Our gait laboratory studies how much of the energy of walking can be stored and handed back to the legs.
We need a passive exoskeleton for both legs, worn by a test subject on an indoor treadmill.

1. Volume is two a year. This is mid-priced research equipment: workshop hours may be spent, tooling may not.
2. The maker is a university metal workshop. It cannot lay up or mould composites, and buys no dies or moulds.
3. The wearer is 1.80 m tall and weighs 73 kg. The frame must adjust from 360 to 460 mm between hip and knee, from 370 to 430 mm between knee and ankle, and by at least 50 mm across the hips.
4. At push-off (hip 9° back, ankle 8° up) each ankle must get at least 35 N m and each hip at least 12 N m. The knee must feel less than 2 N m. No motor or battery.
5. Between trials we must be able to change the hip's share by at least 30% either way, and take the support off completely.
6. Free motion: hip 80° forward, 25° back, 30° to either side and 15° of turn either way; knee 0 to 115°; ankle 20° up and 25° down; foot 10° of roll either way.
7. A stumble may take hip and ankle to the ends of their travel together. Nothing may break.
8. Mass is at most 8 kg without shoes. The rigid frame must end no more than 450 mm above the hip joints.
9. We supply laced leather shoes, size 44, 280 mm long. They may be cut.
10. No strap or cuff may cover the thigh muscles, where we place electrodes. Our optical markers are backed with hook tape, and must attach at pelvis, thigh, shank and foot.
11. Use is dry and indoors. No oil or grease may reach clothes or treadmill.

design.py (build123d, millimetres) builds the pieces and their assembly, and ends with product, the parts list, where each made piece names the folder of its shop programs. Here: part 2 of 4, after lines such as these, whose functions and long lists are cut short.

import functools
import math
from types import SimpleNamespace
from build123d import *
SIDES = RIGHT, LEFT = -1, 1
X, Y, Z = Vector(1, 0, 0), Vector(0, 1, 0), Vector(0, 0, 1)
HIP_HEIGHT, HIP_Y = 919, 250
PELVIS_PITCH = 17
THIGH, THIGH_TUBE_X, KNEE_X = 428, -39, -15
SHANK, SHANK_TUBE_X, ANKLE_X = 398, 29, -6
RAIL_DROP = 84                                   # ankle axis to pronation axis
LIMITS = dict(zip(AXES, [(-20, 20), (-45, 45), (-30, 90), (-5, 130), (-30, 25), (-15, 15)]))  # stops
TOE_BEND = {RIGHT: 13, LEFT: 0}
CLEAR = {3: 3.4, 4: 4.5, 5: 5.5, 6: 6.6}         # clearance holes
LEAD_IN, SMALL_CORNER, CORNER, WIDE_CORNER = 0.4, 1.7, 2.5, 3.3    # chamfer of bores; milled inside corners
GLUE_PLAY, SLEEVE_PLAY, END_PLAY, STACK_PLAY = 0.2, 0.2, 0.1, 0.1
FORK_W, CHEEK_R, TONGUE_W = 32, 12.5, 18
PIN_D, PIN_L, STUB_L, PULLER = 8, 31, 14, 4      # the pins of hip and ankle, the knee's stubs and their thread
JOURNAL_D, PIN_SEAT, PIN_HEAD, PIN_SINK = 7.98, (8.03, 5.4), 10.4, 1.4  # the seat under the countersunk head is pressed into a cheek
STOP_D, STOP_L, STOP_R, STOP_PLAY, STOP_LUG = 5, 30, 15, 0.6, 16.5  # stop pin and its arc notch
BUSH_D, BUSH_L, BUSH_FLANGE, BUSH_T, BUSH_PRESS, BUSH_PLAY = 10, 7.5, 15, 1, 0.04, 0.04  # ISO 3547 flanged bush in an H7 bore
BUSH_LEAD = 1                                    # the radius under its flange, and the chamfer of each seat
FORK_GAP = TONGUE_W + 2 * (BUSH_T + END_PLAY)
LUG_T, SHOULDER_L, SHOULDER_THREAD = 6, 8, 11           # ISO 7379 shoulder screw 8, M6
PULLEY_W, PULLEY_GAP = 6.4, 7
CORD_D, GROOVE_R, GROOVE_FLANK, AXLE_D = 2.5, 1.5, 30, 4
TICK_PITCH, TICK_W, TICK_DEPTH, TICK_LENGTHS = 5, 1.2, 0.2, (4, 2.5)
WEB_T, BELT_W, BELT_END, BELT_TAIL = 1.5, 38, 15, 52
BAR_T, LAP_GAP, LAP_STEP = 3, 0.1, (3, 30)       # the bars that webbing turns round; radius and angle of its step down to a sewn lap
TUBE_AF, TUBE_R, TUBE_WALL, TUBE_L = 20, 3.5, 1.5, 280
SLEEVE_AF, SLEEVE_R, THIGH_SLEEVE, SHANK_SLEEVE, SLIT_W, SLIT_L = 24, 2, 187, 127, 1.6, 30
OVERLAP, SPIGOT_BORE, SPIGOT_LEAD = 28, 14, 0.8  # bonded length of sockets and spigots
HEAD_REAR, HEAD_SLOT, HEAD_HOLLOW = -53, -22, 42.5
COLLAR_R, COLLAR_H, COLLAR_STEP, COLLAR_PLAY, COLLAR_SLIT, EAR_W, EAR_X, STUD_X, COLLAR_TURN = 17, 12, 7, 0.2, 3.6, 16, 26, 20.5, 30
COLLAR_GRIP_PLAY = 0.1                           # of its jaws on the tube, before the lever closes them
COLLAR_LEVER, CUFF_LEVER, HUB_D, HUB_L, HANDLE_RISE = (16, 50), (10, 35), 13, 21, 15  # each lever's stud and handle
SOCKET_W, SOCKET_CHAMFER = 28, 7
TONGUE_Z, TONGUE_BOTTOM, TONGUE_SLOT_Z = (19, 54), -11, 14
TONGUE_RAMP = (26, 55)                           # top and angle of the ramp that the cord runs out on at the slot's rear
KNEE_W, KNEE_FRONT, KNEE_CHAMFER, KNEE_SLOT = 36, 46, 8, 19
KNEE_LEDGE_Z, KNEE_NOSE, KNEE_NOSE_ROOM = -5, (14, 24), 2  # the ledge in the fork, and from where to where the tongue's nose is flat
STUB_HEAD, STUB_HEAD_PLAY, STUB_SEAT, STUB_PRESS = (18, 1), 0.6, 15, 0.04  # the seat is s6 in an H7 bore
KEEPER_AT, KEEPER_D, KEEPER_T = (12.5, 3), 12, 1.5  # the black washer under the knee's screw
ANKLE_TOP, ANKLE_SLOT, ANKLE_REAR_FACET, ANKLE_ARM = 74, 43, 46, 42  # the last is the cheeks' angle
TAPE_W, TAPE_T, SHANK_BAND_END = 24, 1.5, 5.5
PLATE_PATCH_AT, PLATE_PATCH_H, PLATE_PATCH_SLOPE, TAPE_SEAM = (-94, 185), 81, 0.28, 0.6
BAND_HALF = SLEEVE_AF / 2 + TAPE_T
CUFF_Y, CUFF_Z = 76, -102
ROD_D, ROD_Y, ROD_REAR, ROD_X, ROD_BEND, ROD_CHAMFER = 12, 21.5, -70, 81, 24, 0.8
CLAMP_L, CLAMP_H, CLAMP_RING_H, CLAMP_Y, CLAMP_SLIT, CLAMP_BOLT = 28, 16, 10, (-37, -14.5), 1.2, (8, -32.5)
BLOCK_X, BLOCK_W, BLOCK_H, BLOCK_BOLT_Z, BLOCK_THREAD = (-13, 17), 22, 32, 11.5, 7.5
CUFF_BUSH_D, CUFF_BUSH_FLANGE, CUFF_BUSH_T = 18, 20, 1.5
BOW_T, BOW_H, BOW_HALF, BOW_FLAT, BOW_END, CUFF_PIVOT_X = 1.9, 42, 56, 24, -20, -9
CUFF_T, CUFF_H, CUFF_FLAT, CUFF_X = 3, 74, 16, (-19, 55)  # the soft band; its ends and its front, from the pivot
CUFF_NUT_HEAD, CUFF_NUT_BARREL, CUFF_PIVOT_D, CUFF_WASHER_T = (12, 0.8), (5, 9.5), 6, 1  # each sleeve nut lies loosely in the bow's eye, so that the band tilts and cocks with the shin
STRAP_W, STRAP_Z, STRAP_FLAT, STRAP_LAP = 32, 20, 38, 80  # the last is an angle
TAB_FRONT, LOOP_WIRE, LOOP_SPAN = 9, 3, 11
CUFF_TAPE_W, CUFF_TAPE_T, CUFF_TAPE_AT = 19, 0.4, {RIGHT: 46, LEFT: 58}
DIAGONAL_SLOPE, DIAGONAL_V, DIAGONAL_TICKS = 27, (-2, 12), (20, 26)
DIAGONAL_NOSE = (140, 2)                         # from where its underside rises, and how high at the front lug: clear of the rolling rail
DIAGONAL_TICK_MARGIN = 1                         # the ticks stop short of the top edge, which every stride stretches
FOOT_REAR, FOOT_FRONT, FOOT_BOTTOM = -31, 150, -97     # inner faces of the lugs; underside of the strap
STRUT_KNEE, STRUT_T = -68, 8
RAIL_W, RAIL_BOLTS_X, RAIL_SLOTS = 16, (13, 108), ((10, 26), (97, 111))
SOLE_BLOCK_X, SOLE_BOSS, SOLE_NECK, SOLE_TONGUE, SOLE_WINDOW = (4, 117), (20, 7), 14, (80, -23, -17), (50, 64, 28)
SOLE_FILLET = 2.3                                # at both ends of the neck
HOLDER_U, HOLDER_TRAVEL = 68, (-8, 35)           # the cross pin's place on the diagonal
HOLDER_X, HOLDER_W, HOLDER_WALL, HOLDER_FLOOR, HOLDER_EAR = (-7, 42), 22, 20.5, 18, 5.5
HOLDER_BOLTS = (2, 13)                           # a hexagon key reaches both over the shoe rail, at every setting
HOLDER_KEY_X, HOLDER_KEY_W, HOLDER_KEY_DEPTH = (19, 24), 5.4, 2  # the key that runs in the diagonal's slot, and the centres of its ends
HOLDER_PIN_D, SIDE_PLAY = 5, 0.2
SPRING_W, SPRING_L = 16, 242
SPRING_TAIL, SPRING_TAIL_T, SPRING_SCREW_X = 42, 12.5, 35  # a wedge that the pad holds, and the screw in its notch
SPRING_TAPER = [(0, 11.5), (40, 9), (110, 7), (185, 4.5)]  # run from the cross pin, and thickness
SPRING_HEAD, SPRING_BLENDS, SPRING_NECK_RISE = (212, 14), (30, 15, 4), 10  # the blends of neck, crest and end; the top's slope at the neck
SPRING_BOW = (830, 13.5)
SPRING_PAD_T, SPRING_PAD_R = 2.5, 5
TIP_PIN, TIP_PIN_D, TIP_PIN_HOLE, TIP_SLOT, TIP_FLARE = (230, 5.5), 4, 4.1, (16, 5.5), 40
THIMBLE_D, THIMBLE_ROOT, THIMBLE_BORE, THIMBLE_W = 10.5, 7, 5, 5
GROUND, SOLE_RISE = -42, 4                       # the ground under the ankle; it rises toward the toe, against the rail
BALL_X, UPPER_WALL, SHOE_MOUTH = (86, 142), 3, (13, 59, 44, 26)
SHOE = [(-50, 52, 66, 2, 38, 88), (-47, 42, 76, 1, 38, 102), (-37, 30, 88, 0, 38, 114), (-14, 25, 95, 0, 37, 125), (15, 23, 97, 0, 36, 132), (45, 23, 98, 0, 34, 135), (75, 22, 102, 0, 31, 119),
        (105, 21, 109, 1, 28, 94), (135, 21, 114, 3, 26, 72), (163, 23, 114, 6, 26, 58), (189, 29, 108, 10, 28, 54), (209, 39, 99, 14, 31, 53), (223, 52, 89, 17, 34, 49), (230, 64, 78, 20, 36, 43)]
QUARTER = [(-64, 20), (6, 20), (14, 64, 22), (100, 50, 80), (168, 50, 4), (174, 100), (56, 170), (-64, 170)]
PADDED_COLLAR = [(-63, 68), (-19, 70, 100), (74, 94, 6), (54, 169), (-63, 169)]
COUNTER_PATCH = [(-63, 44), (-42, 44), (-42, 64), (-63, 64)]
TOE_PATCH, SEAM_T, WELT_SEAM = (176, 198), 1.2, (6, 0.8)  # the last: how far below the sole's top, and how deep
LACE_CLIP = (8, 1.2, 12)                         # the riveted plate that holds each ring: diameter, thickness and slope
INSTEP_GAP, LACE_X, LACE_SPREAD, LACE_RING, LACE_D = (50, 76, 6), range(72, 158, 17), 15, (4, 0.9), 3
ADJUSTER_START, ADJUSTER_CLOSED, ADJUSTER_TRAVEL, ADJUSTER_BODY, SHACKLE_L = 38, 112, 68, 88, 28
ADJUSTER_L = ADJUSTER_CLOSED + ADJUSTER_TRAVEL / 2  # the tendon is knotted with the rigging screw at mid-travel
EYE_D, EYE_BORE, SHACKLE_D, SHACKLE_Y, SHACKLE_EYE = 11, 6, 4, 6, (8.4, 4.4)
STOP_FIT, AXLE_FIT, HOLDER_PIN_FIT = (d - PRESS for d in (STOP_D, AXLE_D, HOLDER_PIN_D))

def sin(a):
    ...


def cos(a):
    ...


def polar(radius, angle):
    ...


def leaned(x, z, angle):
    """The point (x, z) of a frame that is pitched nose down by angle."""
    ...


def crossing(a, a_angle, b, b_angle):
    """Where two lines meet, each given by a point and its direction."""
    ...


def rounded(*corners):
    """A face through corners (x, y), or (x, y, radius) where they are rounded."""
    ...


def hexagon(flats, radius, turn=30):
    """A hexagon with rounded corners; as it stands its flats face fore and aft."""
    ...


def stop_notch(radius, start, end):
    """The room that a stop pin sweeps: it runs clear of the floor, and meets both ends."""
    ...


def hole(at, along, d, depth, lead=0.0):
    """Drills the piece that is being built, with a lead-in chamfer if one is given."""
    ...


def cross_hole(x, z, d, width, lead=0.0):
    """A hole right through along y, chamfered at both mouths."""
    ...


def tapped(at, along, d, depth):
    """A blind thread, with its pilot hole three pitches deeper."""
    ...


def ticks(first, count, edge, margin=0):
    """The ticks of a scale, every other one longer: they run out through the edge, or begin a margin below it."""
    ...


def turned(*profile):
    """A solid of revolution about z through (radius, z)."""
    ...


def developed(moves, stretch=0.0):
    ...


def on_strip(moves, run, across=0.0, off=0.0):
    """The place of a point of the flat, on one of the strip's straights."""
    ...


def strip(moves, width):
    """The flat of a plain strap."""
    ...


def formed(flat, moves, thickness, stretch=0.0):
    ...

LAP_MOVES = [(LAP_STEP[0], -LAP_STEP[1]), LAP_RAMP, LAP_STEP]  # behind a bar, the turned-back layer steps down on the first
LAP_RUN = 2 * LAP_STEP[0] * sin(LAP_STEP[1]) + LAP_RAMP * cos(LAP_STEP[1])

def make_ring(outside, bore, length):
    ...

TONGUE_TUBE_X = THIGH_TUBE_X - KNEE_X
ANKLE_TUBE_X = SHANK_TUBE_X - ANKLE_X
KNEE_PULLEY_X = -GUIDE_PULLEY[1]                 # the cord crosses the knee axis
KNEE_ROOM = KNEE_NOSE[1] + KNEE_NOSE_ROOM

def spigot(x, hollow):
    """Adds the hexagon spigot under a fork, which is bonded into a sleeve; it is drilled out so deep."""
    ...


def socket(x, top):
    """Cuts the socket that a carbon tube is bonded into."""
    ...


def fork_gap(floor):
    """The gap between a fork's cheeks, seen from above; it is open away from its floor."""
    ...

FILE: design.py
def facets(x, y, facing):
    """The two corners that a socket loses along its edges at x, y and x, -y; facing is 1 in front and -1 behind."""
    return [rounded((x, side * y), (x - facing * SOCKET_CHAMFER, side * y), (x, side * (y - SOCKET_CHAMFER))) for side in SIDES]


def make_thigh_head():
    with BuildPart() as head:
        with BuildSketch(Plane.XZ):
            add(rounded((HEAD_REAR, -CHEEK_R), (CHEEK_R, -CHEEK_R, CHEEK_R), (CHEEK_R, CHEEK_R, CHEEK_R), (HEAD_REAR, CHEEK_R, 1)))
        extrude(amount=FORK_W / 2, both=True)
        extrude(fork_gap(HEAD_SLOT), amount=CHEEK_R, both=True, mode=Mode.SUBTRACT)
        spigot(THIGH_TUBE_X, HEAD_HOLLOW)
        cross_hole(0, 0, PIN_D, FORK_W, PIN_SINK)
        cross_hole(-STOP_R, 0, STOP_FIT, FORK_W, LEAD_IN)
    return head.part


def make_sleeve(length):
    """Hexagon tube, hanging from z = 0; its lower end is slit at the corner toward +x."""
    with BuildPart() as sleeve:
        with BuildSketch():
            add(hexagon(SLEEVE_AF, SLEEVE_R, 0))
            add(hexagon(TUBE_AF + SLEEVE_PLAY, SLEEVE_R, 0), mode=Mode.SUBTRACT)
        extrude(amount=-length)
        with BuildSketch(Plane.YZ):
            with Locations((0, -length)):
                SlotOverall(2 * SLIT_L, SLIT_W, rotation=90)
        extrude(amount=SLEEVE_AF, mode=Mode.SUBTRACT)
    return sleeve.part


def make_carbon_tube():
    with BuildPart() as tube:
        with BuildSketch():
            add(hexagon(TUBE_AF, TUBE_R))
            add(hexagon(TUBE_AF - 2 * TUBE_WALL, TUBE_R - TUBE_WALL), mode=Mode.SUBTRACT)
        extrude(amount=TUBE_L)
    return tube.part


def make_collar(side):
    """A slit collar whose jaws grip the tube. The sleeve's end stands in its step, where it is bonded opposite the slit, and gives with it. The lever sits on the outer side."""
    with BuildPart() as collar:
        with BuildSketch(Plane.XY.offset(-COLLAR_H / 2)) as plan:
            Circle(COLLAR_R)
            add(rounded((0, -EAR_W / 2), (EAR_X, -EAR_W / 2, 1), (EAR_X, EAR_W / 2, 1), (0, EAR_W / 2)))
            fillet([v for v in plan.vertices() if abs(math.hypot(v.X, v.Y) - COLLAR_R) < 0.01 and abs(abs(v.Y) - EAR_W / 2) < 0.01], SMALL_CORNER)
            add(hexagon(TUBE_AF + COLLAR_GRIP_PLAY, TUBE_R + COLLAR_GRIP_PLAY / 2, 0), mode=Mode.SUBTRACT)
            Rectangle(EAR_X, COLLAR_SLIT, align=(Align.MIN, Align.CENTER), mode=Mode.SUBTRACT)
        extrude(amount=COLLAR_H)
        with BuildSketch(Plane.XY.offset(COLLAR_H / 2)):
            add(hexagon(SLEEVE_AF + COLLAR_PLAY, SLEEVE_R + COLLAR_PLAY / 2, 0))
        extrude(amount=COLLAR_STEP - COLLAR_H, mode=Mode.SUBTRACT)
        hole((STUD_X, 0, 0), (0, side, 0), CLEAR[5], EAR_W / 2)
        hole((STUD_X, 0, 0), (0, -side, 0), 5, EAR_W / 2)
    return collar.part


def cord_ramp():
    """What the ramp takes off the roof of the tongue's slot, seen from the side."""
    top = (TONGUE_TUBE_X - SOCKET_W / 2, TONGUE_RAMP[0])
    return [top, (top[0], TONGUE_SLOT_Z), crossing(top, -TONGUE_RAMP[1], (0, TONGUE_SLOT_Z), 0)]


def make_knee_tongue():
    """Ends the thigh: a socket for the tube, and two cheeks with the knee pulley between them.
    In a squat their rear slope lands flat on the band of the shank's sleeve, over the spigot; at full stretch their noses land on the fork's ledge."""
    rear, front, (low, top) = TONGUE_TUBE_X - SOCKET_W / 2, TONGUE_TUBE_X + SOCKET_W / 2, TONGUE_Z
    (stretched, flexed), (root, tip) = LIMITS["knee"], KNEE_NOSE
    slope = (leaned(SHANK_TUBE_X - BAND_HALF, 0, flexed), 90 - flexed)
    nose = [(*leaned(x, z, stretched), radius) for x, z, radius in ((root, KNEE_LEDGE_Z, 8), (tip, KNEE_LEDGE_Z, 1), (tip, 0, 2))]
    with BuildPart() as tongue:
        with BuildSketch(Plane.XZ):
            add(rounded((rear, top), (*crossing(*slope, (rear, 0), 90), 2), (*crossing(*slope, (0, TONGUE_BOTTOM), 0), 6), (4, TONGUE_BOTTOM, 10), *nose, (4, 11.5, 10), (front, 13, 5), (front, top)))
        extrude(amount=SOCKET_W / 2, both=True)
        for side in SIDES:
            with Locations((0, side * (TONGUE_W + SOCKET_W) / 2, low)):
                Box(100, SOCKET_W, 50, align=(Align.CENTER, Align.CENTER, Align.MAX), mode=Mode.SUBTRACT)
        with Locations((0, 0, TONGUE_SLOT_Z)):
            Box(100, PULLEY_GAP, 50, align=(Align.CENTER, Align.CENTER, Align.MAX), mode=Mode.SUBTRACT)
        extrude(Plane.XZ * rounded(*cord_ramp()), amount=PULLEY_GAP / 2, both=True, mode=Mode.SUBTRACT)
        for corner in facets(rear, SOCKET_W / 2, -1) + facets(front, SOCKET_W / 2, 1):
            extrude(Pos(0, 0, low) * corner, amount=top - low, mode=Mode.SUBTRACT)
        socket(TONGUE_TUBE_X, top)
        cross_hole(0, 0, BUSH_D, TONGUE_W, BUSH_LEAD)
        cross_hole(KNEE_PULLEY_X, 0, AXLE_FIT, TONGUE_W, LEAD_IN)
    return tongue.part


def make_knee_fork():
    (head, sunk), cheek = STUB_HEAD, (KNEE_W - FORK_GAP) / 2
    with BuildPart() as fork:
        with BuildSketch(Plane.XZ):
            add(rounded((KNEE_FRONT, -CHEEK_R), (KNEE_FRONT, CHEEK_R), (-CHEEK_R, CHEEK_R, CHEEK_R), (-CHEEK_R, -CHEEK_R, CHEEK_R)))
        extrude(amount=KNEE_W / 2, both=True)
        chamfer(fork.edges().filter_by(Axis.Z).group_by(Axis.X)[-1], KNEE_CHAMFER)
        extrude(fork_gap(KNEE_SLOT), amount=CHEEK_R, both=True, mode=Mode.SUBTRACT)
        extrude(Pos(0, 0, KNEE_LEDGE_Z) * fork_gap(KNEE_ROOM), amount=CHEEK_R - KNEE_LEDGE_Z, mode=Mode.SUBTRACT)
        spigot(SHANK_TUBE_X, OVERLAP)
        cross_hole(0, 0, STUB_SEAT, KNEE_W - 2 * sunk, LEAD_IN)
        for side in SIDES:
            hole((0, side * KNEE_W / 2, 0), -side * Y, head + STUB_HEAD_PLAY, sunk)
            hole((KEEPER_AT[0], side * KNEE_W / 2, KEEPER_AT[1]), -side * Y, 3, cheek)
    return fork.part


def make_keeper():
    """Its screw clamps it on the fork's cheek, where it laps over the knee pin's head."""
    return make_ring(KEEPER_D, CLEAR[3], KEEPER_T)


def make_hinge_pin():
    """It is pressed into one cheek until its head seats in the countersink; its journal slips through the bushes."""
    (seat, seat_end), journal, head = PIN_SEAT, JOURNAL_D / 2, PIN_HEAD / 2
    cone = PIN_SINK + PIN_D / 2                  # radius and depth add up to this along the head's 45 degrees
    with BuildPart() as pin:
        with BuildSketch(Plane.XZ):
            add(rounded((0, 0), (head, 0), (head, cone - head), (seat / 2, cone - seat / 2), (seat / 2, seat_end), (journal, seat_end + LEAD_IN),
                        (journal, PIN_L - LEAD_IN), (journal - LEAD_IN, PIN_L), (0, PIN_L)))
        revolve(axis=Axis.Z)
    return pin.part


def make_knee_pin():
    """One of two stubs, so that the cord can cross the knee axis. Its wide seat fills the cheek, and its head lies between cheek and keeper. A screw in its thread pulls it out."""
    (head, sunk), seat, journal, cheek = STUB_HEAD, (STUB_SEAT + STUB_PRESS) / 2, JOURNAL_D / 2, (KNEE_W - FORK_GAP) / 2
    with BuildPart() as pin:
        with BuildSketch(Plane.XZ):
            add(rounded((PULLER / 2, 0), (head / 2, 0), (head / 2, sunk), (seat, sunk), (seat, cheek - LEAD_IN), (seat - LEAD_IN, cheek), (journal, cheek, LEAD_IN),
                        (journal, STUB_L - LEAD_IN), (journal - LEAD_IN, STUB_L), (PULLER / 2, STUB_L)))
        revolve(axis=Axis.Z)
    return pin.part


def make_ankle_fork():
    rear, front = ANKLE_TUBE_X - SOCKET_W / 2, ANKLE_TUBE_X + SOCKET_W / 2
    above, below = polar(CHEEK_R, ANKLE_ARM + 90), polar(CHEEK_R, ANKLE_ARM - 90)
    with BuildPart() as fork:
        with BuildSketch(Plane.XZ):
            add(rounded((rear, ANKLE_TOP), (*crossing(above, ANKLE_ARM, (rear, 0), 90), 5), (*polar(CHEEK_R / cos(45), ANKLE_ARM + 135), CHEEK_R), (*polar(CHEEK_R / cos(45), ANKLE_ARM + 225), CHEEK_R),
                        crossing(below, ANKLE_ARM, (front, 0), 90), (front, ANKLE_TOP)))
        extrude(amount=FORK_W / 2, both=True)
        with Locations((0, 0, ANKLE_SLOT)):
            Box(120, FORK_GAP, 60, align=(Align.CENTER, Align.CENTER, Align.MAX), mode=Mode.SUBTRACT)
        for corner in facets(front, FORK_W / 2, 1):
            extrude(corner, amount=ANKLE_TOP, mode=Mode.SUBTRACT)
        for corner in facets(rear, FORK_W / 2, -1):
            extrude(Pos(0, 0, ANKLE_REAR_FACET) * corner, amount=ANKLE_TOP, mode=Mode.SUBTRACT)
        socket(ANKLE_TUBE_X, ANKLE_TOP)
        cross_hole(0, 0, PIN_D, FORK_W, PIN_SINK)
        cross_hole(*polar(STOP_R, ANKLE_ARM), STOP_FIT, FORK_W, LEAD_IN)
    return fork.part


# ================================================================ cuff
BOW_FRONT = ROD_X + BLOCK_X[0]
BOW_R = BOW_HALF - BOW_FLAT / 2 + BOW_T / 2
BOW_LEG = BOW_FRONT - BOW_T / 2 - BOW_R - BOW_END
BOW_PATH = [BOW_LEG, (BOW_R, 90), BOW_FLAT, (BOW_R, 90), BOW_LEG]
CUFF_HALF = BOW_HALF - CUFF_WASHER_T - END_PLAY - WEB_T - CUFF_T / 2
CUFF_R = CUFF_HALF - CUFF_FLAT / 2
CUFF_SIDE = CUFF_X[1] - CUFF_X[0] - CUFF_R
CUFF_PATH = [CUFF_SIDE, (CUFF_R, 90), CUFF_FLAT, (CUFF_R, 90), CUFF_SIDE]
CUFF_INSIDE = CUFF_HALF - CUFF_T / 2 - WEB_T     # where the sleeve nuts' heads lie
LOOP_X, HOOK_R = CUFF_X[0] - LOOP_WIRE / 2, (LOOP_WIRE + WEB_T) / 2
TAB_PATH = [TAB_FRONT - LOOP_X, (HOOK_R, 180), TAB_FRONT - LOOP_X]
STRAP_R = CUFF_HALF - HOOK_R - STRAP_FLAT / 2
STRAP_BACK = [2, (STRAP_R + WEB_T + LAP_GAP, -STRAP_LAP), WEB_T, *LAP_MOVES[::-1], WEB_T]  # turned back through the loop, and closed by hook and loop
STRAP_LEAD = LAP_RUN + 2 * WEB_T
STRAP_PATH = [*STRAP_BACK, (HOOK_R, -180), STRAP_LEAD, (STRAP_R, 90), STRAP_FLAT, (STRAP_R, 90), STRAP_LEAD, (HOOK_R, -180), *STRAP_BACK[::-1]]
STRAP_HOOK = on_strip(STRAP_BACK, developed(STRAP_BACK))
ROD_CROSS = ROD_Y + CUFF_Y + BLOCK_W / 2 + 2


def make_rod_clamp():
    """A ring that is bonded on the shank's sleeve, with a slit block for the cuff rod at -y."""
    with BuildPart() as clamp:
        with BuildSketch() as plan:
            Circle(COLLAR_R)
            add(rounded((-CLAMP_L / 2, 0), (-CLAMP_L / 2, CLAMP_Y[0], 1), (CLAMP_L / 2, CLAMP_Y[0], 1), (CLAMP_L / 2, 0)))
            fillet([v for v in plan.vertices() if abs(math.hypot(v.X, v.Y) - COLLAR_R) < 0.01 and v.Y < -1], CORNER)
            add(hexagon(SLEEVE_AF + GLUE_PLAY, SLEEVE_R + GLUE_PLAY / 2), mode=Mode.SUBTRACT)
        extrude(amount=CLAMP_H / 2, both=True)
        for way in (-1, 1):
            with Locations((0, CLAMP_Y[1], way * (CLAMP_RING_H + CLAMP_H) / 2)):
                Box(50, 50, CLAMP_H, align=(Align.CENTER, Align.MIN, Align.CENTER), mode=Mode.SUBTRACT)
            hole((way * CLAMP_BOLT[0], CLAMP_BOLT[1], 0), (0, 0, 1), CLEAR[4], CLAMP_H / 2)
            hole((way * CLAMP_BOLT[0], CLAMP_BOLT[1], 0), (0, 0, -1), 4, CLAMP_H / 2)
        hole((CLAMP_L / 2, -ROD_Y, 0), (-1, 0, 0), ROD_D + 0.1, CLAMP_L, LEAD_IN)
        with Locations((0, -ROD_Y, 0)):
            Box(CLAMP_L, 20, CLAMP_SLIT, align=(Align.CENTER, Align.MAX, Align.CENTER), mode=Mode.SUBTRACT)
    return clamp.part


def make_cuff_rod():
    with BuildPart() as rod:
        with BuildLine():
            FilletPolyline((ROD_REAR, 0), (ROD_X, 0), (ROD_X, ROD_CROSS), radius=ROD_BEND)
        with BuildSketch(Plane.YZ.offset(ROD_REAR)):
            Circle(ROD_D / 2)
        sweep()
        chamfer([e for f in rod.faces().filter_by(GeomType.PLANE) for e in f.edges()], ROD_CHAMFER)
    return rod.part


def make_cuff_block():
    rear, front = BLOCK_X
    with BuildPart() as block:
        with BuildSketch(Plane.XZ):
            add(rounded((rear, -BLOCK_H / 2), (front, -BLOCK_H / 2, 3), (front, BLOCK_H / 2, 3), (rear, BLOCK_H / 2)))
        extrude(amount=BLOCK_W / 2, both=True)
        cross_hole(0, 0, CUFF_BUSH_D, BLOCK_W, LEAD_IN)
        hole((0, 0, 0), (1, 0, 0), 5, front)
        for way in (-1, 1):
            tapped((rear, 0, way * BLOCK_BOLT_Z), (1, 0, 0), 4, BLOCK_THREAD)
    return block.part


def make_cuff_bush():
    """Slit along its top, so that the hand lever's stud closes it on the rod."""
    with BuildPart() as bush:
        with BuildSketch(Plane.XZ):
            add(rounded((ROD_D / 2 + 0.05, -CUFF_BUSH_T), (CUFF_BUSH_FLANGE / 2, -CUFF_BUSH_T), (CUFF_BUSH_FLANGE / 2, 0), (CUFF_BUSH_D / 2 - 0.05, 0), (CUFF_BUSH_D / 2 - 0.05, BLOCK_W - 0.5),
                        (CUFF_BUSH_D / 2 - 0.55, BLOCK_W), (ROD_D / 2 + 0.05, BLOCK_W)))
        revolve(axis=Axis.Z)
        Box(SLIT_W, CUFF_BUSH_FLANGE, 3 * BLOCK_W, align=(Align.CENTER, Align.MIN, Align.CENTER), mode=Mode.SUBTRACT)
    return bush.part


def bow_flat():
    length, pivot = developed(BOW_PATH), CUFF_PIVOT_X - BOW_END
    with BuildSketch() as flat:
        RectangleRounded(length, BOW_H, 8, align=(Align.MIN, Align.CENTER))
        with Locations((pivot, 0), (length - pivot, 0)):
            Circle(CUFF_PIVOT_D / 2, mode=Mode.SUBTRACT)
        with Locations((length / 2, -BLOCK_BOLT_Z), (length / 2, BLOCK_BOLT_Z)):
            Circle(CLEAR[4] / 2, mode=Mode.SUBTRACT)
    return flat.face()


def make_cuff_bow():
    return formed(bow_flat(), BOW_PATH, BOW_T)


def cuff_band_flat():
    length = developed(CUFF_PATH)
    with BuildSketch() as flat:
        RectangleRounded(length, CUFF_H, 1, align=(Align.MIN, Align.CENTER))
        with Locations((-CUFF_X[0], 0), (length + CUFF_X[0], 0)):
            Circle(CUFF_NUT_BARREL[0] / 2 + END_PLAY, mode=Mode.SUBTRACT)
    return flat.face()


def make_cuff_band():
    """Padded cloth that hugs the shin, clear of the bow."""
    return formed(cuff_band_flat(), CUFF_PATH, CUFF_T)


def cuff_tab_flat():
    length, notch = developed(TAB_PATH), 2 * STRAP_Z - STRAP_W + 2
    with BuildSketch() as flat:
        RectangleRounded(length, CUFF_H + 2, 5, align=(Align.MIN, Align.CENTER))
        with Locations(*[(length / 2, k * 2 * STRAP_Z) for k in (-1, 0, 1)]):
            RectangleRounded(math.pi * HOOK_R + 2 * LOOP_WIRE, notch, 2, mode=Mode.SUBTRACT)
        with Locations((TAB_FRONT, 0), (length - TAB_FRONT, 0)):
            Circle(CUFF_NUT_BARREL[0] / 2 + END_PLAY, mode=Mode.SUBTRACT)
    return flat.face()


def make_cuff_tab():
    """Leather, folded round two wire loops and sewn over the band's end; it carries the pivot."""
    return formed(cuff_tab_flat(), TAB_PATH, WEB_T)


def make_calf_strap():
    return formed(strip(STRAP_PATH, STRAP_W - 2), STRAP_PATH, WEB_T)


def make_wire_loop():
    """Rectangular loop for 32 mm webbing; one bar stands on the origin, the other behind it."""
    half = (STRAP_W + LOOP_WIRE) / 2 + 0.5
    with BuildPart() as loop:
        with BuildSketch(Plane.XY):
            Circle(LOOP_WIRE / 2)
        sweep(path=(Plane.XZ * rounded((0, -half, 3), (0, half, 3), (-LOOP_SPAN, half, 3), (-LOOP_SPAN, -half, 3))).outer_wire())
    return loop.part


def make_cuff_tape():
    """Cloth tape wound round the bow; the origin is the centre of the bow's bend."""
    with BuildPart() as tape:
        with BuildSketch(Plane.XZ):
            with Locations((BOW_R, 0)):
                Rectangle(BOW_T + 2 * CUFF_TAPE_T, BOW_H + 2 * CUFF_TAPE_T)
                Rectangle(BOW_T, BOW_H, mode=Mode.SUBTRACT)
        revolve(axis=Axis.Z, revolution_arc=math.degrees(CUFF_TAPE_W / BOW_R))
    return tape.part


# ================================================================ foot
STRAP_TOP = -RAIL_DROP - RAIL_W / 2 * (cos(LIMITS["pronation"][1]) + sin(LIMITS["pronation"][1]))  # the rail's edges meet it
APEX, STRUT_FOOT = polar(17, 110), (FOOT_REAR - LUG_T, STRUT_KNEE)
STRUT_SLOPE = math.degrees(math.atan2(APEX[1] - STRUT_FOOT[1], APEX[0] - STRUT_FOOT[0]))
DIAGONAL_SLOT = (HOLDER_U + HOLDER_BOLTS[0] + HOLDER_TRAVEL[0], HOLDER_U + HOLDER_KEY_X[1] + HOLDER_TRAVEL[1])
RAIL_GAP = SHOULDER_L - END_PLAY - BUSH_T - LUG_T  # the shoulder screws' heads locate the rail, on the bushes' flanges
RAIL_X = (FOOT_REAR + RAIL_GAP, FOOT_FRONT - RAIL_GAP)
RAIL_THREAD = SHOULDER_THREAD + 2
SPRING_ROOT_V, SPRING_TAIL_V = HOLDER_FLOOR + SPRING_TAPER[0][1], HOLDER_FLOOR + SPRING_TAIL_T
HOLDER_PIN_V = SPRING_ROOT_V + SPRING_PAD_R

def on_leaf(run, height=0):
    """A place on the holder: so far behind the cross pin along the bent leaf's underside, and so high above that. The leaf is straight in the holder and at its head."""
    (radius, angle), start = SPRING_BOW, -HOLDER_X[0]
    turn = min(max(math.degrees((run - start) / radius), 0), angle)
    return Pos(-start, 0, HOLDER_FLOOR + radius) * Rot(0, turn, 0) * Pos(start + radius * math.radians(turn) - run, 0, height - radius)


SPRING_TIP = on_leaf(*TIP_PIN)


def on_diagonal(u, v):
    return leaned(u, v, DIAGONAL_SLOPE)


def make_foot_frame():
    """Strut, diagonal and bottom strap in one piece, hanging from the ankle axis."""
    start, end = (ANKLE_ARM - a for a in LIMITS["ankle"][::-1])
    under, over = (on_diagonal(0, v) for v in (DIAGONAL_NOSE[1], DIAGONAL_V[1]))
    inside = (APEX[0] + STRUT_T / sin(STRUT_SLOPE), APEX[1])
    diagonal = Plane.XY.rotated((0, DIAGONAL_SLOPE, 0))
    with BuildPart() as frame:
        with BuildSketch(Plane.XZ):
            add(rounded((STRUT_FOOT[0], FOOT_BOTTOM, 2), (FOOT_FRONT + LUG_T, FOOT_BOTTOM, 2), (*crossing(over, -DIAGONAL_SLOPE, (FOOT_FRONT + LUG_T, 0), 90), 1), on_diagonal(9, DIAGONAL_V[1]),
                        polar(STOP_R, start + 35), polar(STOP_LUG, end + 3), (*APEX, 4), STRUT_FOOT))
            add(rounded((FOOT_REAR, STRAP_TOP, CORNER), (FOOT_FRONT, STRAP_TOP, CORNER), (*crossing(under, -DIAGONAL_SLOPE, (FOOT_FRONT, 0), 90), CORNER), on_diagonal(DIAGONAL_NOSE[0], DIAGONAL_V[0]), (*on_diagonal(17, DIAGONAL_V[0]), 5),
                        (*crossing(inside, STRUT_SLOPE, (0, -15), 0), 5), (*crossing(inside, STRUT_SLOPE, (FOOT_REAR, 0), 90), CORNER)), mode=Mode.SUBTRACT)
            add(stop_notch(STOP_R, start, end), mode=Mode.SUBTRACT)
        extrude(amount=TONGUE_W / 2, both=True)
        with BuildSketch(diagonal.offset(DIAGONAL_V[0])):
            with Locations((sum(DIAGONAL_SLOT) / 2, 0)):
                SlotCenterToCenter(DIAGONAL_SLOT[1] - DIAGONAL_SLOT[0], CLEAR[5])
        extrude(amount=DIAGONAL_V[1] - DIAGONAL_V[0], mode=Mode.SUBTRACT)
        scale = ticks(*DIAGONAL_TICKS, DIAGONAL_V[1], DIAGONAL_TICK_MARGIN).rotate(Axis.Z, -DIAGONAL_SLOPE)
        for side in SIDES:
            extrude(Plane.XZ.offset(side * TONGUE_W / 2) * scale, amount=TICK_DEPTH, dir=(0, side, 0), mode=Mode.SUBTRACT)
        cross_hole(0, 0, BUSH_D, TONGUE_W, BUSH_LEAD)
        hole((STRUT_FOOT[0], 0, -RAIL_DROP), X, BUSH_D, LUG_T, BUSH_LEAD)  # both bushes are pressed in from outside
        hole((FOOT_FRONT + LUG_T, 0, -RAIL_DROP), -X, BUSH_D, LUG_T, BUSH_LEAD)
    return frame.part


def make_shoe_rail():
    """A solid bar; x is the pronation axis."""
    with BuildPart() as rail:
        with BuildSketch(Plane.XZ):
            with Locations((sum(RAIL_X) / 2, 0)):
                RectangleRounded(RAIL_X[1] - RAIL_X[0], RAIL_W, CORNER)
            for start, end in RAIL_SLOTS:
                with Locations(((start + end) / 2, 0)):
                    SlotCenterToCenter(end - start, CLEAR[6], mode=Mode.SUBTRACT)
        extrude(amount=RAIL_W / 2, both=True)
        tapped((RAIL_X[0], 0, 0), (1, 0, 0), 6, RAIL_THREAD)
        tapped((RAIL_X[1], 0, 0), (-1, 0, 0), 6, RAIL_THREAD)
    return rail.part


def make_sole_block():
    """One plate from the heel to the middle of the ball of the foot, bonded into the sole; the rail is screwed to its upstand."""
    (boss, half), (reach, low, high), length = SOLE_BOSS, SOLE_TONGUE, SOLE_BLOCK_X[1] - SOLE_BLOCK_X[0]
    with BuildPart() as block:
        with BuildSketch(Plane.YZ):
            add(rounded((RAIL_W / 2, half), (RAIL_W / 2, -half), (SOLE_NECK, -half, SOLE_FILLET), (SOLE_NECK, low), (reach, low), (reach, high), (boss, high, SOLE_FILLET), (boss, half)))
        extrude(amount=length / 2, both=True)
        fillet(block.edges().filter_by(Axis.Z).group_by(Axis.Y)[-1], 8)
        with BuildSketch(Plane.XY.offset(low)):
            with Locations((0, SOLE_WINDOW[0])):
                RectangleRounded(*SOLE_WINDOW[1:], 8)
        extrude(amount=high - low, mode=Mode.SUBTRACT)
        for x in RAIL_BOLTS_X:
            hole((x - sum(SOLE_BLOCK_X) / 2, RAIL_W / 2, 0), Y, 6, boss - RAIL_W / 2)
    return block.part


def make_spring_holder():
    """Rides on top of the diagonal (x along it), clear of the scale, and is clamped from below. The spring lies between two low rims and two ears, under the pad and its cross pin."""
    (rear, front), low, top = HOLDER_X, DIAGONAL_V[1], HOLDER_PIN_V + HOLDER_EAR
    with BuildPart() as holder:
        with BuildSketch(Plane.XZ):
            add(rounded((rear, low, 1), (front, low, 1), (front, HOLDER_WALL, 2), (-rear, HOLDER_WALL, 5), (HOLDER_EAR, top, HOLDER_EAR), (-HOLDER_EAR, top, HOLDER_EAR), (rear, HOLDER_WALL)))
        extrude(amount=HOLDER_W / 2, both=True)
        with BuildSketch(Plane.XY.offset(low)):
            with Locations((sum(HOLDER_KEY_X) / 2, 0)):
                SlotCenterToCenter(HOLDER_KEY_X[1] - HOLDER_KEY_X[0], HOLDER_KEY_W)
        extrude(amount=-HOLDER_KEY_DEPTH)
        with Locations((0, 0, HOLDER_FLOOR)):
            Box(100, SPRING_W + SIDE_PLAY, 30, align=(Align.CENTER, Align.CENTER, Align.MIN), mode=Mode.SUBTRACT)
        cross_hole(0, HOLDER_PIN_V, HOLDER_PIN_FIT, HOLDER_W, LEAD_IN)
        for x in (*HOLDER_BOLTS, SPRING_SCREW_X):
            hole((x, 0, HOLDER_FLOOR), -Z, 5, HOLDER_FLOOR - low)
    return holder.part


@functools.cache
def whole_leaf():
    """Tapered, so that it is stressed evenly, with its head in one piece. The spring screw stands in a notch at the tail's end."""
    def spot(run, height=0):
        place = on_leaf(run, height).position
        return place.X, place.Z

    start, bowed = -HOLDER_X[0], SPRING_BOW[0] * math.radians(SPRING_BOW[1])
    root, tail, neck, crest, end = spot(*SPRING_TAPER[0]), spot(-SPRING_TAIL, SPRING_TAIL_T), spot(*SPRING_TAPER[-1]), spot(*SPRING_HEAD), spot(SPRING_L, SPRING_HEAD[1])
    with BuildPart() as leaf:
        with BuildSketch(Plane.XZ) as side:
            with BuildLine():
                Polyline(root, tail, spot(-SPRING_TAIL), spot(start))
                ThreePointArc(spot(start), spot(start + bowed / 2), spot(start + bowed))
                Polyline(spot(start + bowed), spot(SPRING_L), end, crest, neck)
                Spline(*[spot(*row) for row in SPRING_TAPER], tangents=[Vector(root) - Vector(tail), polar(1, 180 - SPRING_NECK_RISE)])
            make_face()
            for corner, radius in zip((neck, crest, end), SPRING_BLENDS):
                fillet(side.vertices().sort_by_distance(corner)[0], radius)
        extrude(amount=SPRING_W / 2, both=True)
        with BuildSketch(Plane.XY.offset(HOLDER_FLOOR)):
            SlotCenterPoint((SPRING_TAIL, 0), (SPRING_SCREW_X, 0), CLEAR[5])
        extrude(amount=SPRING_TAIL_T, mode=Mode.SUBTRACT)
        hole(SPRING_TIP.position - Y * SPRING_W / 2, Y, TIP_PIN_HOLE, SPRING_W)
        with BuildSketch(Plane(SPRING_TIP)):
            SlotOverall(*TIP_SLOT)
        extrude(amount=SPRING_HEAD[1], both=True, mode=Mode.SUBTRACT)
        with BuildSketch(Plane(SPRING_TIP * Rot(0, -TIP_FLARE, 0))):  # the cord loop leans toward the end without chafing
            SlotOverall(*TIP_SLOT)
        extrude(amount=SPRING_HEAD[1], mode=Mode.SUBTRACT)
    return leaf.part


def make_leaf_spring(keep=Keep.BOTTOM):
    """The leaf as far as its neck."""
    with BuildPart() as leaf:
        add(whole_leaf())
        split(bisect_by=Plane(on_leaf(SPRING_TAPER[-1][0]) * Rot(0, -90, 0)), keep=keep)
    return leaf.part


def make_spring_head():
    """The moving end of the same laminate: its fibres run on through the neck."""
    return make_leaf_spring(Keep.TOP)  # the leaf has no joint there


def make_spring_pad():
    """Spreads the cross pin's load over the leaf, and holds its wedge down; it stands as on the holder."""
    (rear, front), boss, top = HOLDER_X, SPRING_PAD_R, SPRING_TAIL_V + SPRING_PAD_T
    heel, toe = (SPRING_ROOT_V + (SPRING_TAIL_V - SPRING_ROOT_V) * x / SPRING_TAIL for x in HOLDER_X)
    with BuildPart() as pad:
        with BuildSketch(Plane.XZ):
            add(rounded((rear, heel, 1.5), (front, toe), (front, top, 1), (boss, top, CORNER), (boss, HOLDER_PIN_V + boss, 4), (-boss + 1, HOLDER_PIN_V + boss, 4), (rear, top, 2)))
        extrude(amount=SPRING_W / 2, both=True)
        cross_hole(0, HOLDER_PIN_V, HOLDER_PIN_D + 0.1, SPRING_W, LEAD_IN)
        hole((SPRING_SCREW_X, 0, top), -Z, CLEAR[5], 2 * SPRING_PAD_T)
    return pad.part


TREAD = Pos(0, 0, GROUND) * Rot(0, -SOLE_RISE, 0)


def shoe_place(x, toe):
    """The section of the shoe at x, when it is bent at the ball by toe degrees."""
    share = min(max((x - BALL_X[0]) / (BALL_X[1] - BALL_X[0]), 0), 1)
    if not toe or not share:
        return TREAD * Pos(x, 0, 0)
    radius = (BALL_X[1] - BALL_X[0]) / math.radians(toe)
    return TREAD * Pos(BALL_X[0], 0, 30 + radius) * Rot(0, -toe * share, 0) * Pos(max(x - BALL_X[1], 0), 0, -radius - 30)


def arch(row, turn, inset):
    """A point on the upper's section: turn runs from 0 at the outer welt to 180 at the inner one."""
    _, outer, inner, _, welt, crown = row
    half, foot = (inner - outer) / 2 - 2.5 - inset, welt - 6 - inset
    return (outer + inner) / 2 - half * math.copysign(abs(cos(turn)) ** 0.8, cos(turn)), foot + (crown - inset - foot) * abs(sin(turn)) ** 0.8


def sole_blank(side):
    def section(row):
        x, outer, inner, under, welt, _ = row
        seam, deep = welt - WELT_SEAM[0], WELT_SEAM[1]
        wall = [(1, under), (0, seam - deep), (deep, seam), (0, seam + deep), (0, welt)]
        return shoe_place(x, TOE_BEND[side]) * Wire.make_polygon([(0, -side * (inner - inset), z) for inset, z in wall] + [(0, -side * (outer + inset), z) for inset, z in wall[::-1]])

    return Solid.make_loft([section(row) for row in SHOE])


def last(side, inset, rows=SHOE):
    """The upper's outside, or a body so much inside it."""
    def section(row):
        points = [(0, -side * y, round(z, 3)) for y, z in (arch(row, turn, inset) for turn in (0, 14, 32, 50, 70, 90, 110, 130, 148, 166, 180))]
        shift = {0: 2.5, 1: 2, len(SHOE) - 2: -2, len(SHOE) - 1: -3}.get(SHOE.index(row), 0)
        return shoe_place(row[0] + shift * (1 + inset / 2), TOE_BEND[side]) * Wire([Edge.make_spline(points, parameters=list(range(11))), Edge.make_line(points[-1], points[0])])

    return Solid.make_loft([section(row) for row in rows])


def make_sole(side):
    """The shoe's thick rubber sole, slotted for the sole block."""
    reach, low, high = SOLE_TONGUE
    mouth, floor, roof = SOLE_BOSS[0], low - GLUE_PLAY / 2, high + GLUE_PLAY / 2
    with BuildPart() as sole:
        add(sole_blank(side))
        with BuildSketch(Plane(TREAD * Plane.XZ.location)):
            add(rounded((INSTEP_GAP[0], -2), (INSTEP_GAP[1] + 10, -2), (INSTEP_GAP[0] + 2, INSTEP_GAP[2], 2)))
        extrude(amount=150, both=True, mode=Mode.SUBTRACT)
        with BuildSketch(Plane.YZ.offset(sum(SOLE_BLOCK_X) / 2)):
            add(rounded(*[(-side * y, z) for y, z in ((mouth, floor), (reach, floor), (reach, roof), (mouth + SOLE_FILLET, roof), (mouth, roof + SOLE_FILLET))]))
        extrude(amount=(SOLE_BLOCK_X[1] - SOLE_BLOCK_X[0] + GLUE_PLAY) / 2, both=True, mode=Mode.SUBTRACT)
    return sole.part


@functools.cache
def make_upper(side):
    """The shoe's leather: the vamp, the quarters that lap over it, their padded collar, and a marker patch on toe and heel."""
    def bent_with_shoe(x, z, *radius):
        place = (shoe_place(x, TOE_BEND[side]) * Pos(0, 0, z)).position
        return place.X, place.Z, *radius

    toe_patch = [(TOE_PATCH[0], 36), (TOE_PATCH[1], 38), (TOE_PATCH[1], 90), (TOE_PATCH[0], 90)]
    with BuildPart() as upper:
        for layers, panels in ((1.6, (PADDED_COLLAR, COUNTER_PATCH)), (1, (QUARTER, toe_patch))):
            add(last(side, -layers * SEAM_T))
            with BuildSketch(Plane.XZ):
                for panel in panels:
                    add(rounded(*[bent_with_shoe(*corner) for corner in panel]))
            extrude(amount=150, both=True, mode=Mode.INTERSECT)
        add(last(side, 0))
        add(last(side, UPPER_WALL, SHOE[2:-2]), mode=Mode.SUBTRACT)
        add(sole_blank(side), mode=Mode.SUBTRACT)
        with BuildSketch(Plane(TREAD).offset(70)):
            with Locations((SHOE_MOUTH[0], -side * SHOE_MOUTH[1])):
                Ellipse(*SHOE_MOUTH[2:])
        extrude(amount=100, mode=Mode.SUBTRACT)
    return upper.part


@functools.cache
def lace_places(side):
    """The lace rings, up the instep in pairs; each lies on the upper with its z outward, and its x down the shoe's side."""
    places = []
    for x in LACE_X:
        middle = sum(min(SHOE, key=lambda row: abs(row[0] - x))[1:3]) / 2
        for across in SIDES:
            above = shoe_place(x, TOE_BEND[side]) * Pos(0, -side * (middle + across * LACE_SPREAD), 200)
            hits = make_upper(side).find_intersection_points(Axis(above.position, way(above, z=-1)))
            spot, normal = min(hits, key=lambda hit: (hit[0] - above.position).length)
            down = -side * across * Y
            places.append(Plane(spot + normal * LACE_RING[1], down - normal * down.dot(normal), normal).location)
    return places


def make_lace_ring():
    d, thickness, slope = LACE_CLIP
    with BuildPart() as ring:
        Torus(*LACE_RING)
        with Locations(Pos(LACE_RING[0], 0, 0) * Rot(0, slope, 0) * Pos(d / 2 - 1.5 * LACE_RING[1], 0, 0)):
            Cylinder(d / 2, thickness)
    return ring.part


# ================================================================ marker patches: hook-and-loop tape
def make_tape_band(flats, radius):
    with BuildPart() as band:
        with BuildSketch():
            add(hexagon(flats + 2 * TAPE_T, radius + TAPE_T))
            add(hexagon(flats, radius), mode=Mode.SUBTRACT)
        extrude(amount=-TAPE_W)
    return band.part


def make_shank_band():
    """Covers the sleeve's rear, front and -y side; the side toward the wearer stays bare."""
    with BuildPart() as band:
        add(Pos(0, 0, TAPE_W / 2) * make_tape_band(SLEEVE_AF, SLEEVE_R))
        split(bisect_by=Plane.XZ.offset(-SHANK_BAND_END), keep=Keep.TOP)
    return band.part


def make_cheek_patch(length, keeper=None):
    """Covers a fork's outer cheek, from its round end along +x."""
    with BuildPart() as patch:
        with BuildSketch():
            add(rounded((length, -CHEEK_R, 0.5), (length, CHEEK_R, 0.5), (-CHEEK_R, CHEEK_R, CHEEK_R), (-CHEEK_R, -CHEEK_R, CHEEK_R)))
            if keeper:
                with Locations(keeper):
                    Circle(KEEPER_D / 2 + 0.2, mode=Mode.SUBTRACT)
        extrude(amount=TAPE_T / 2, both=True)
    return patch.part


def make_hip_patch():
    return make_cheek_patch(-HEAD_REAR - 1)


def make_knee_patch():
    return make_cheek_patch(KNEE_FRONT - KNEE_CHAMFER, KEEPER_AT)


def make_ankle_patch():
    return make_cheek_patch(32)


def make_small_patch():
    with BuildPart() as patch:
        with BuildSketch():
            RectangleRounded(TAPE_W, RAIL_W - 1, 0.5)
        extrude(amount=TAPE_T / 2, both=True)
    return patch.part


def make_frame_patch(*corners):
    """A patch that is cut to the corners of what it covers."""
    with BuildPart() as patch:
        with BuildSketch():
            add(rounded(*[(*corner, 0.5) for corner in corners]))
        extrude(amount=TAPE_T / 2, both=True)
    return patch.part


def make_nose_patch():
    rear, front, slope = RAIL_PATCHES[-1] - TAPE_W / 2, FOOT_FRONT + LUG_T, (on_diagonal(0, DIAGONAL_V[1] - SIDE_PLAY), -DIAGONAL_SLOPE)
    return make_frame_patch((rear, PATCH_Z[0]), (front, PATCH_Z[0]), crossing(*slope, (front, 0), 90), crossing(*slope, (rear, 0), 90))


def make_heel_patch():
    top = crossing(STRUT_FOOT, STRUT_SLOPE, (0, PATCH_Z[1]), 0)
    return make_frame_patch((STRUT_FOOT[0], PATCH_Z[0]), (top[0] + STRUT_T, PATCH_Z[0]), (top[0] + STRUT_T, top[1]), top, STRUT_FOOT)


def make_sloped_patch(width, height):
    """Hangs from the origin; its top and bottom follow the side plate's edges."""
    drop = width * PLATE_PATCH_SLOPE
    return make_frame_patch((0, -height), (width, -height - drop), (width, -drop), (0, 0))


def make_plate_patch():
    """One of two upright strips, side by side."""
    return make_sloped_patch(TAPE_W - TAPE_SEAM, PLATE_PATCH_H)


def make_top_patch():
    """Lies across the upper ends of both strips."""
    return make_sloped_patch(2 * TAPE_W - TAPE_SEAM, TAPE_W)


# ================================================================ standard parts
def make_screw(kind, d, length):
    """ISO 4762 (cap), ISO 7380-1 (button) or ISO 7380-2 (flanged); the shank points to -z."""
    tip = [(0, -length), (0.4 * d, -length), (d / 2, 0.1 * d - length), (d / 2, 0)]
    if kind == "cap":
        (radius, key), top = {4: (3.5, 3), 5: (4.25, 4), 6: (5, 5)}[d], d
        head = [(radius, 0), (radius, 0.9 * d), (radius - 0.1 * d, d)]
    else:
        (radius, key), top = {3: (2.85, 2), 4: (3.8, 2.5), 5: (4.75, 3), 6: (5.25, 4)}[d], 0.55 * d
        head = [(1.175 * d, 0), (1.175 * d, 0.2 * d), (0.9 * d, 0.2 * d)] if kind == "flanged" else [(radius, 0), (radius, 0.55 * top, 0.4 * top)]
        head += [(0.42 * d, top)]
    with BuildPart() as screw:
        add(turned(*tip, *head, (0, top)))
        with BuildSketch(Plane.XY.offset(top)):
            RegularPolygon(key / 2, 6, major_radius=False)
        extrude(amount=-0.42 * d, mode=Mode.SUBTRACT)
    return screw.part


def make_shoulder_screw(length, thread):
    """ISO 7379, shoulder 8 f9, M6."""
    radius = PIN_D / 2 - 0.015
    with BuildPart() as screw:
        add(turned((0, -length - thread), (2.4, -length - thread), (3, 0.6 - length - thread), (3, -length), (radius, -length), (radius, 0), (6.5, 0), (6.5, 5), (6, 5.5), (0, 5.5)))
        with BuildSketch(Plane.XY.offset(5.5)):
            RegularPolygon(2, 6, major_radius=False)
        extrude(amount=-3.3, mode=Mode.SUBTRACT)
    return screw.part


def make_nut(d, flats, height, collar=0.0):
    """A hexagon nut; collar is the height with the nylon insert."""
    with BuildPart() as nut:
        with BuildSketch():
            RegularPolygon(flats / 2, 6, major_radius=False)
        extrude(amount=height)
        if collar:
            add(turned((0, height), (0.47 * flats, height), (0.47 * flats, collar, 0.8), (0, collar)))
        hole((0, 0, 0), (0, 0, 1), d, max(height, collar))
    return nut.part


def make_dowel(d, length):
    with BuildPart() as dowel:
        Cylinder(d / 2, length, align=(Align.CENTER, Align.CENTER, Align.MIN))
        chamfer(dowel.edges().filter_by(GeomType.CIRCLE), d / 10)
    return dowel.part


def make_flanged(outside, bore, length, flange, flange_t):
    """A flanged bush: the flange stands on z = 0."""
    with BuildPart() as ring:
        add(turned((bore / 2, 0, flange_t), (flange / 2, 0), (flange / 2, flange_t), (outside / 2, flange_t, BUSH_LEAD), (outside / 2, length - 0.3), (outside / 2 - 0.3, length), (bore / 2, length)))
    return ring.part


def make_sleeve_nut():
    """M4, with a flat head that lies on z = 0; the barrel points to -z."""
    (head, height), (barrel, length) = CUFF_NUT_HEAD, CUFF_NUT_BARREL
    with BuildPart() as nut:
        add(turned((2, -length), (barrel / 2, -length), (barrel / 2, 0), (head / 2, 0), (head / 2, height, 0.5), (2, height)))
    return nut.part


def make_hand_lever(stud, handle):
    """Adjustable clamping lever, M5: the stud points to -z, the handle along +x."""
    with BuildPart() as lever:
        add(turned((0, -stud), (2, -stud), (2.5, 0.5 - stud), (2.5, 0), (4.5, 0), (4.5, 4), (HUB_D / 2 - 0.8, 4), (HUB_D / 2, HUB_L, 1.5), (0, HUB_L)))
        with BuildSketch(Plane.XY.offset(HUB_L - 7).rotated((0, -HANDLE_RISE, 0))):
            add(rounded((0, -HUB_D / 2 + 0.6), (handle, -3.2, 2.8), (handle, 3.2, 2.8), (0, HUB_D / 2 - 0.6)))
        extrude(amount=5.5)
        with BuildSketch(Plane.XY.offset(HUB_L + 2)):
            Circle(2.8)
        extrude(amount=-4, mode=Mode.SUBTRACT)
    return lever.part


def make_rigging_screw():
    """Closed-body rigging screw, M4, with an eye and a lock nut at each end, at mid-travel; the eyes' centres lie on z."""
    low, high = (ADJUSTER_L - ADJUSTER_BODY) / 2, (ADJUSTER_L + ADJUSTER_BODY) / 2
    with BuildPart() as screw:
        add(turned((0, 4), (2, 4), (2, low), (3, low), (3.8, low + 12), (3.8, high - 12), (3, high), (2, high), (2, ADJUSTER_L - 4), (0, ADJUSTER_L - 4)))
        for z in (low - 3, high):
            with BuildSketch(Plane.XY.offset(z)):
                RegularPolygon(3.5, 6, major_radius=False)
            extrude(amount=3)
        for plane, bore in ((Plane.YZ, EYE_BORE), (Plane.XZ.shift_origin((0, 0, ADJUSTER_L)), SHACKLE_D + 0.2)):
            with BuildSketch(plane):
                Circle(EYE_D / 2)
            extrude(amount=2.2, both=True)
            with BuildSketch(plane):
                Circle(bore / 2)
            extrude(amount=5, both=True, mode=Mode.SUBTRACT)
        cross_hole(0, ADJUSTER_L / 2, 2.5, 10)
    return screw.part


def make_shackle():
    """Long D-shackle; its pin lies along y on the origin."""
    with BuildPart() as shackle:
        with BuildLine(Plane.YZ):
            FilletPolyline((-SHACKLE_Y, 2), (-SHACKLE_Y, SHACKLE_L), (SHACKLE_Y, SHACKLE_L), (SHACKLE_Y, 2), radius=SHACKLE_Y - 0.5)
        with BuildSketch(Plane.XY.offset(2)):
            with Locations((0, -SHACKLE_Y)):
                Circle(SHACKLE_D / 2)
        sweep()
        with Locations((0, -SHACKLE_Y, 0), (0, SHACKLE_Y, 0)):
            Cylinder(SHACKLE_EYE[0] / 2, SHACKLE_EYE[1], rotation=(90, 0, 0))
        hole((0, 0, 0), (0, -1, 0), SHACKLE_D + 0.2, 2 * SHACKLE_Y)
        hole((0, 0, 0), (0, 1, 0), SHACKLE_D, 2 * SHACKLE_Y)
    return shackle.part


SHACKLE_PIN_L = 2 * SHACKLE_Y + SHACKLE_EYE[1]


def make_shackle_pin():
    with BuildPart() as pin:
        add(turned((0, -SHACKLE_PIN_L), (SHACKLE_D / 2, -SHACKLE_PIN_L), (SHACKLE_D / 2, 0), (3, 0), (3, 1.5), (0, 1.5)))
        with Locations((0, 0, 3)):
            Cylinder(2.8, 2, rotation=(90, 0, 0))
    return pin.part


def make_cord_loop():
    """A tied loop of cord round the thimble, and through the rigging screw's eye."""
    radius = (THIMBLE_ROOT + CORD_D) / 2
    far = ADJUSTER_START - (EYE_BORE - CORD_D) / 2 + 0.75 - radius
    with BuildPart() as loop:
        with BuildLine(Plane.XZ):
            Line((radius, 0), (radius, far))
            ThreePointArc((radius, far), (0, far + radius), (-radius, far))
            Line((-radius, far), (-radius, 0))
            ThreePointArc((-radius, 0), (0, -radius), (radius, 0))
        with BuildSketch():
            with Locations((radius, 0)):
                Circle(CORD_D / 2)
        sweep()
        with BuildSketch(Plane.XY.offset(far - 12)):
            SlotCenterToCenter(2 * radius - 2, 3 * CORD_D)
        extrude(amount=9)
    return loop.part


def make_knot():
    with BuildPart() as knot:
        add(turned((CORD_D / 2, 0), (3.8, 0, 2.2), (3.8, 9, 2.2), (CORD_D / 2, 9)))
    return knot.part


# ================================================================ the frames of the links, in the stride
PELVIS = Pos(0, 0, HIP_HEIGHT) * Rot(0, PELVIS_PITCH, 0)


def point(frame, x=0, y=0, z=0):
    return [round(v, 3) for v in (frame * Pos(x, y, z)).position]


def way(frame, x=0, y=0, z=0):
    return [round(v, 6) for v in (frame * Pos(x, y, z)).position - frame.position]


def seen_from(frame, place):
    """A place in the plane of a link, as (x, z)."""
    local = (frame.inverse() * place).position
    return local.X, local.Z


def heading(a, b, offset=0.0):
    """The direction from a to b of a cord that is shifted sideways by offset on the way."""
    return math.degrees(math.atan2(b[1] - a[1], b[0] - a[0]) + math.asin(offset / math.dist(a, b)))
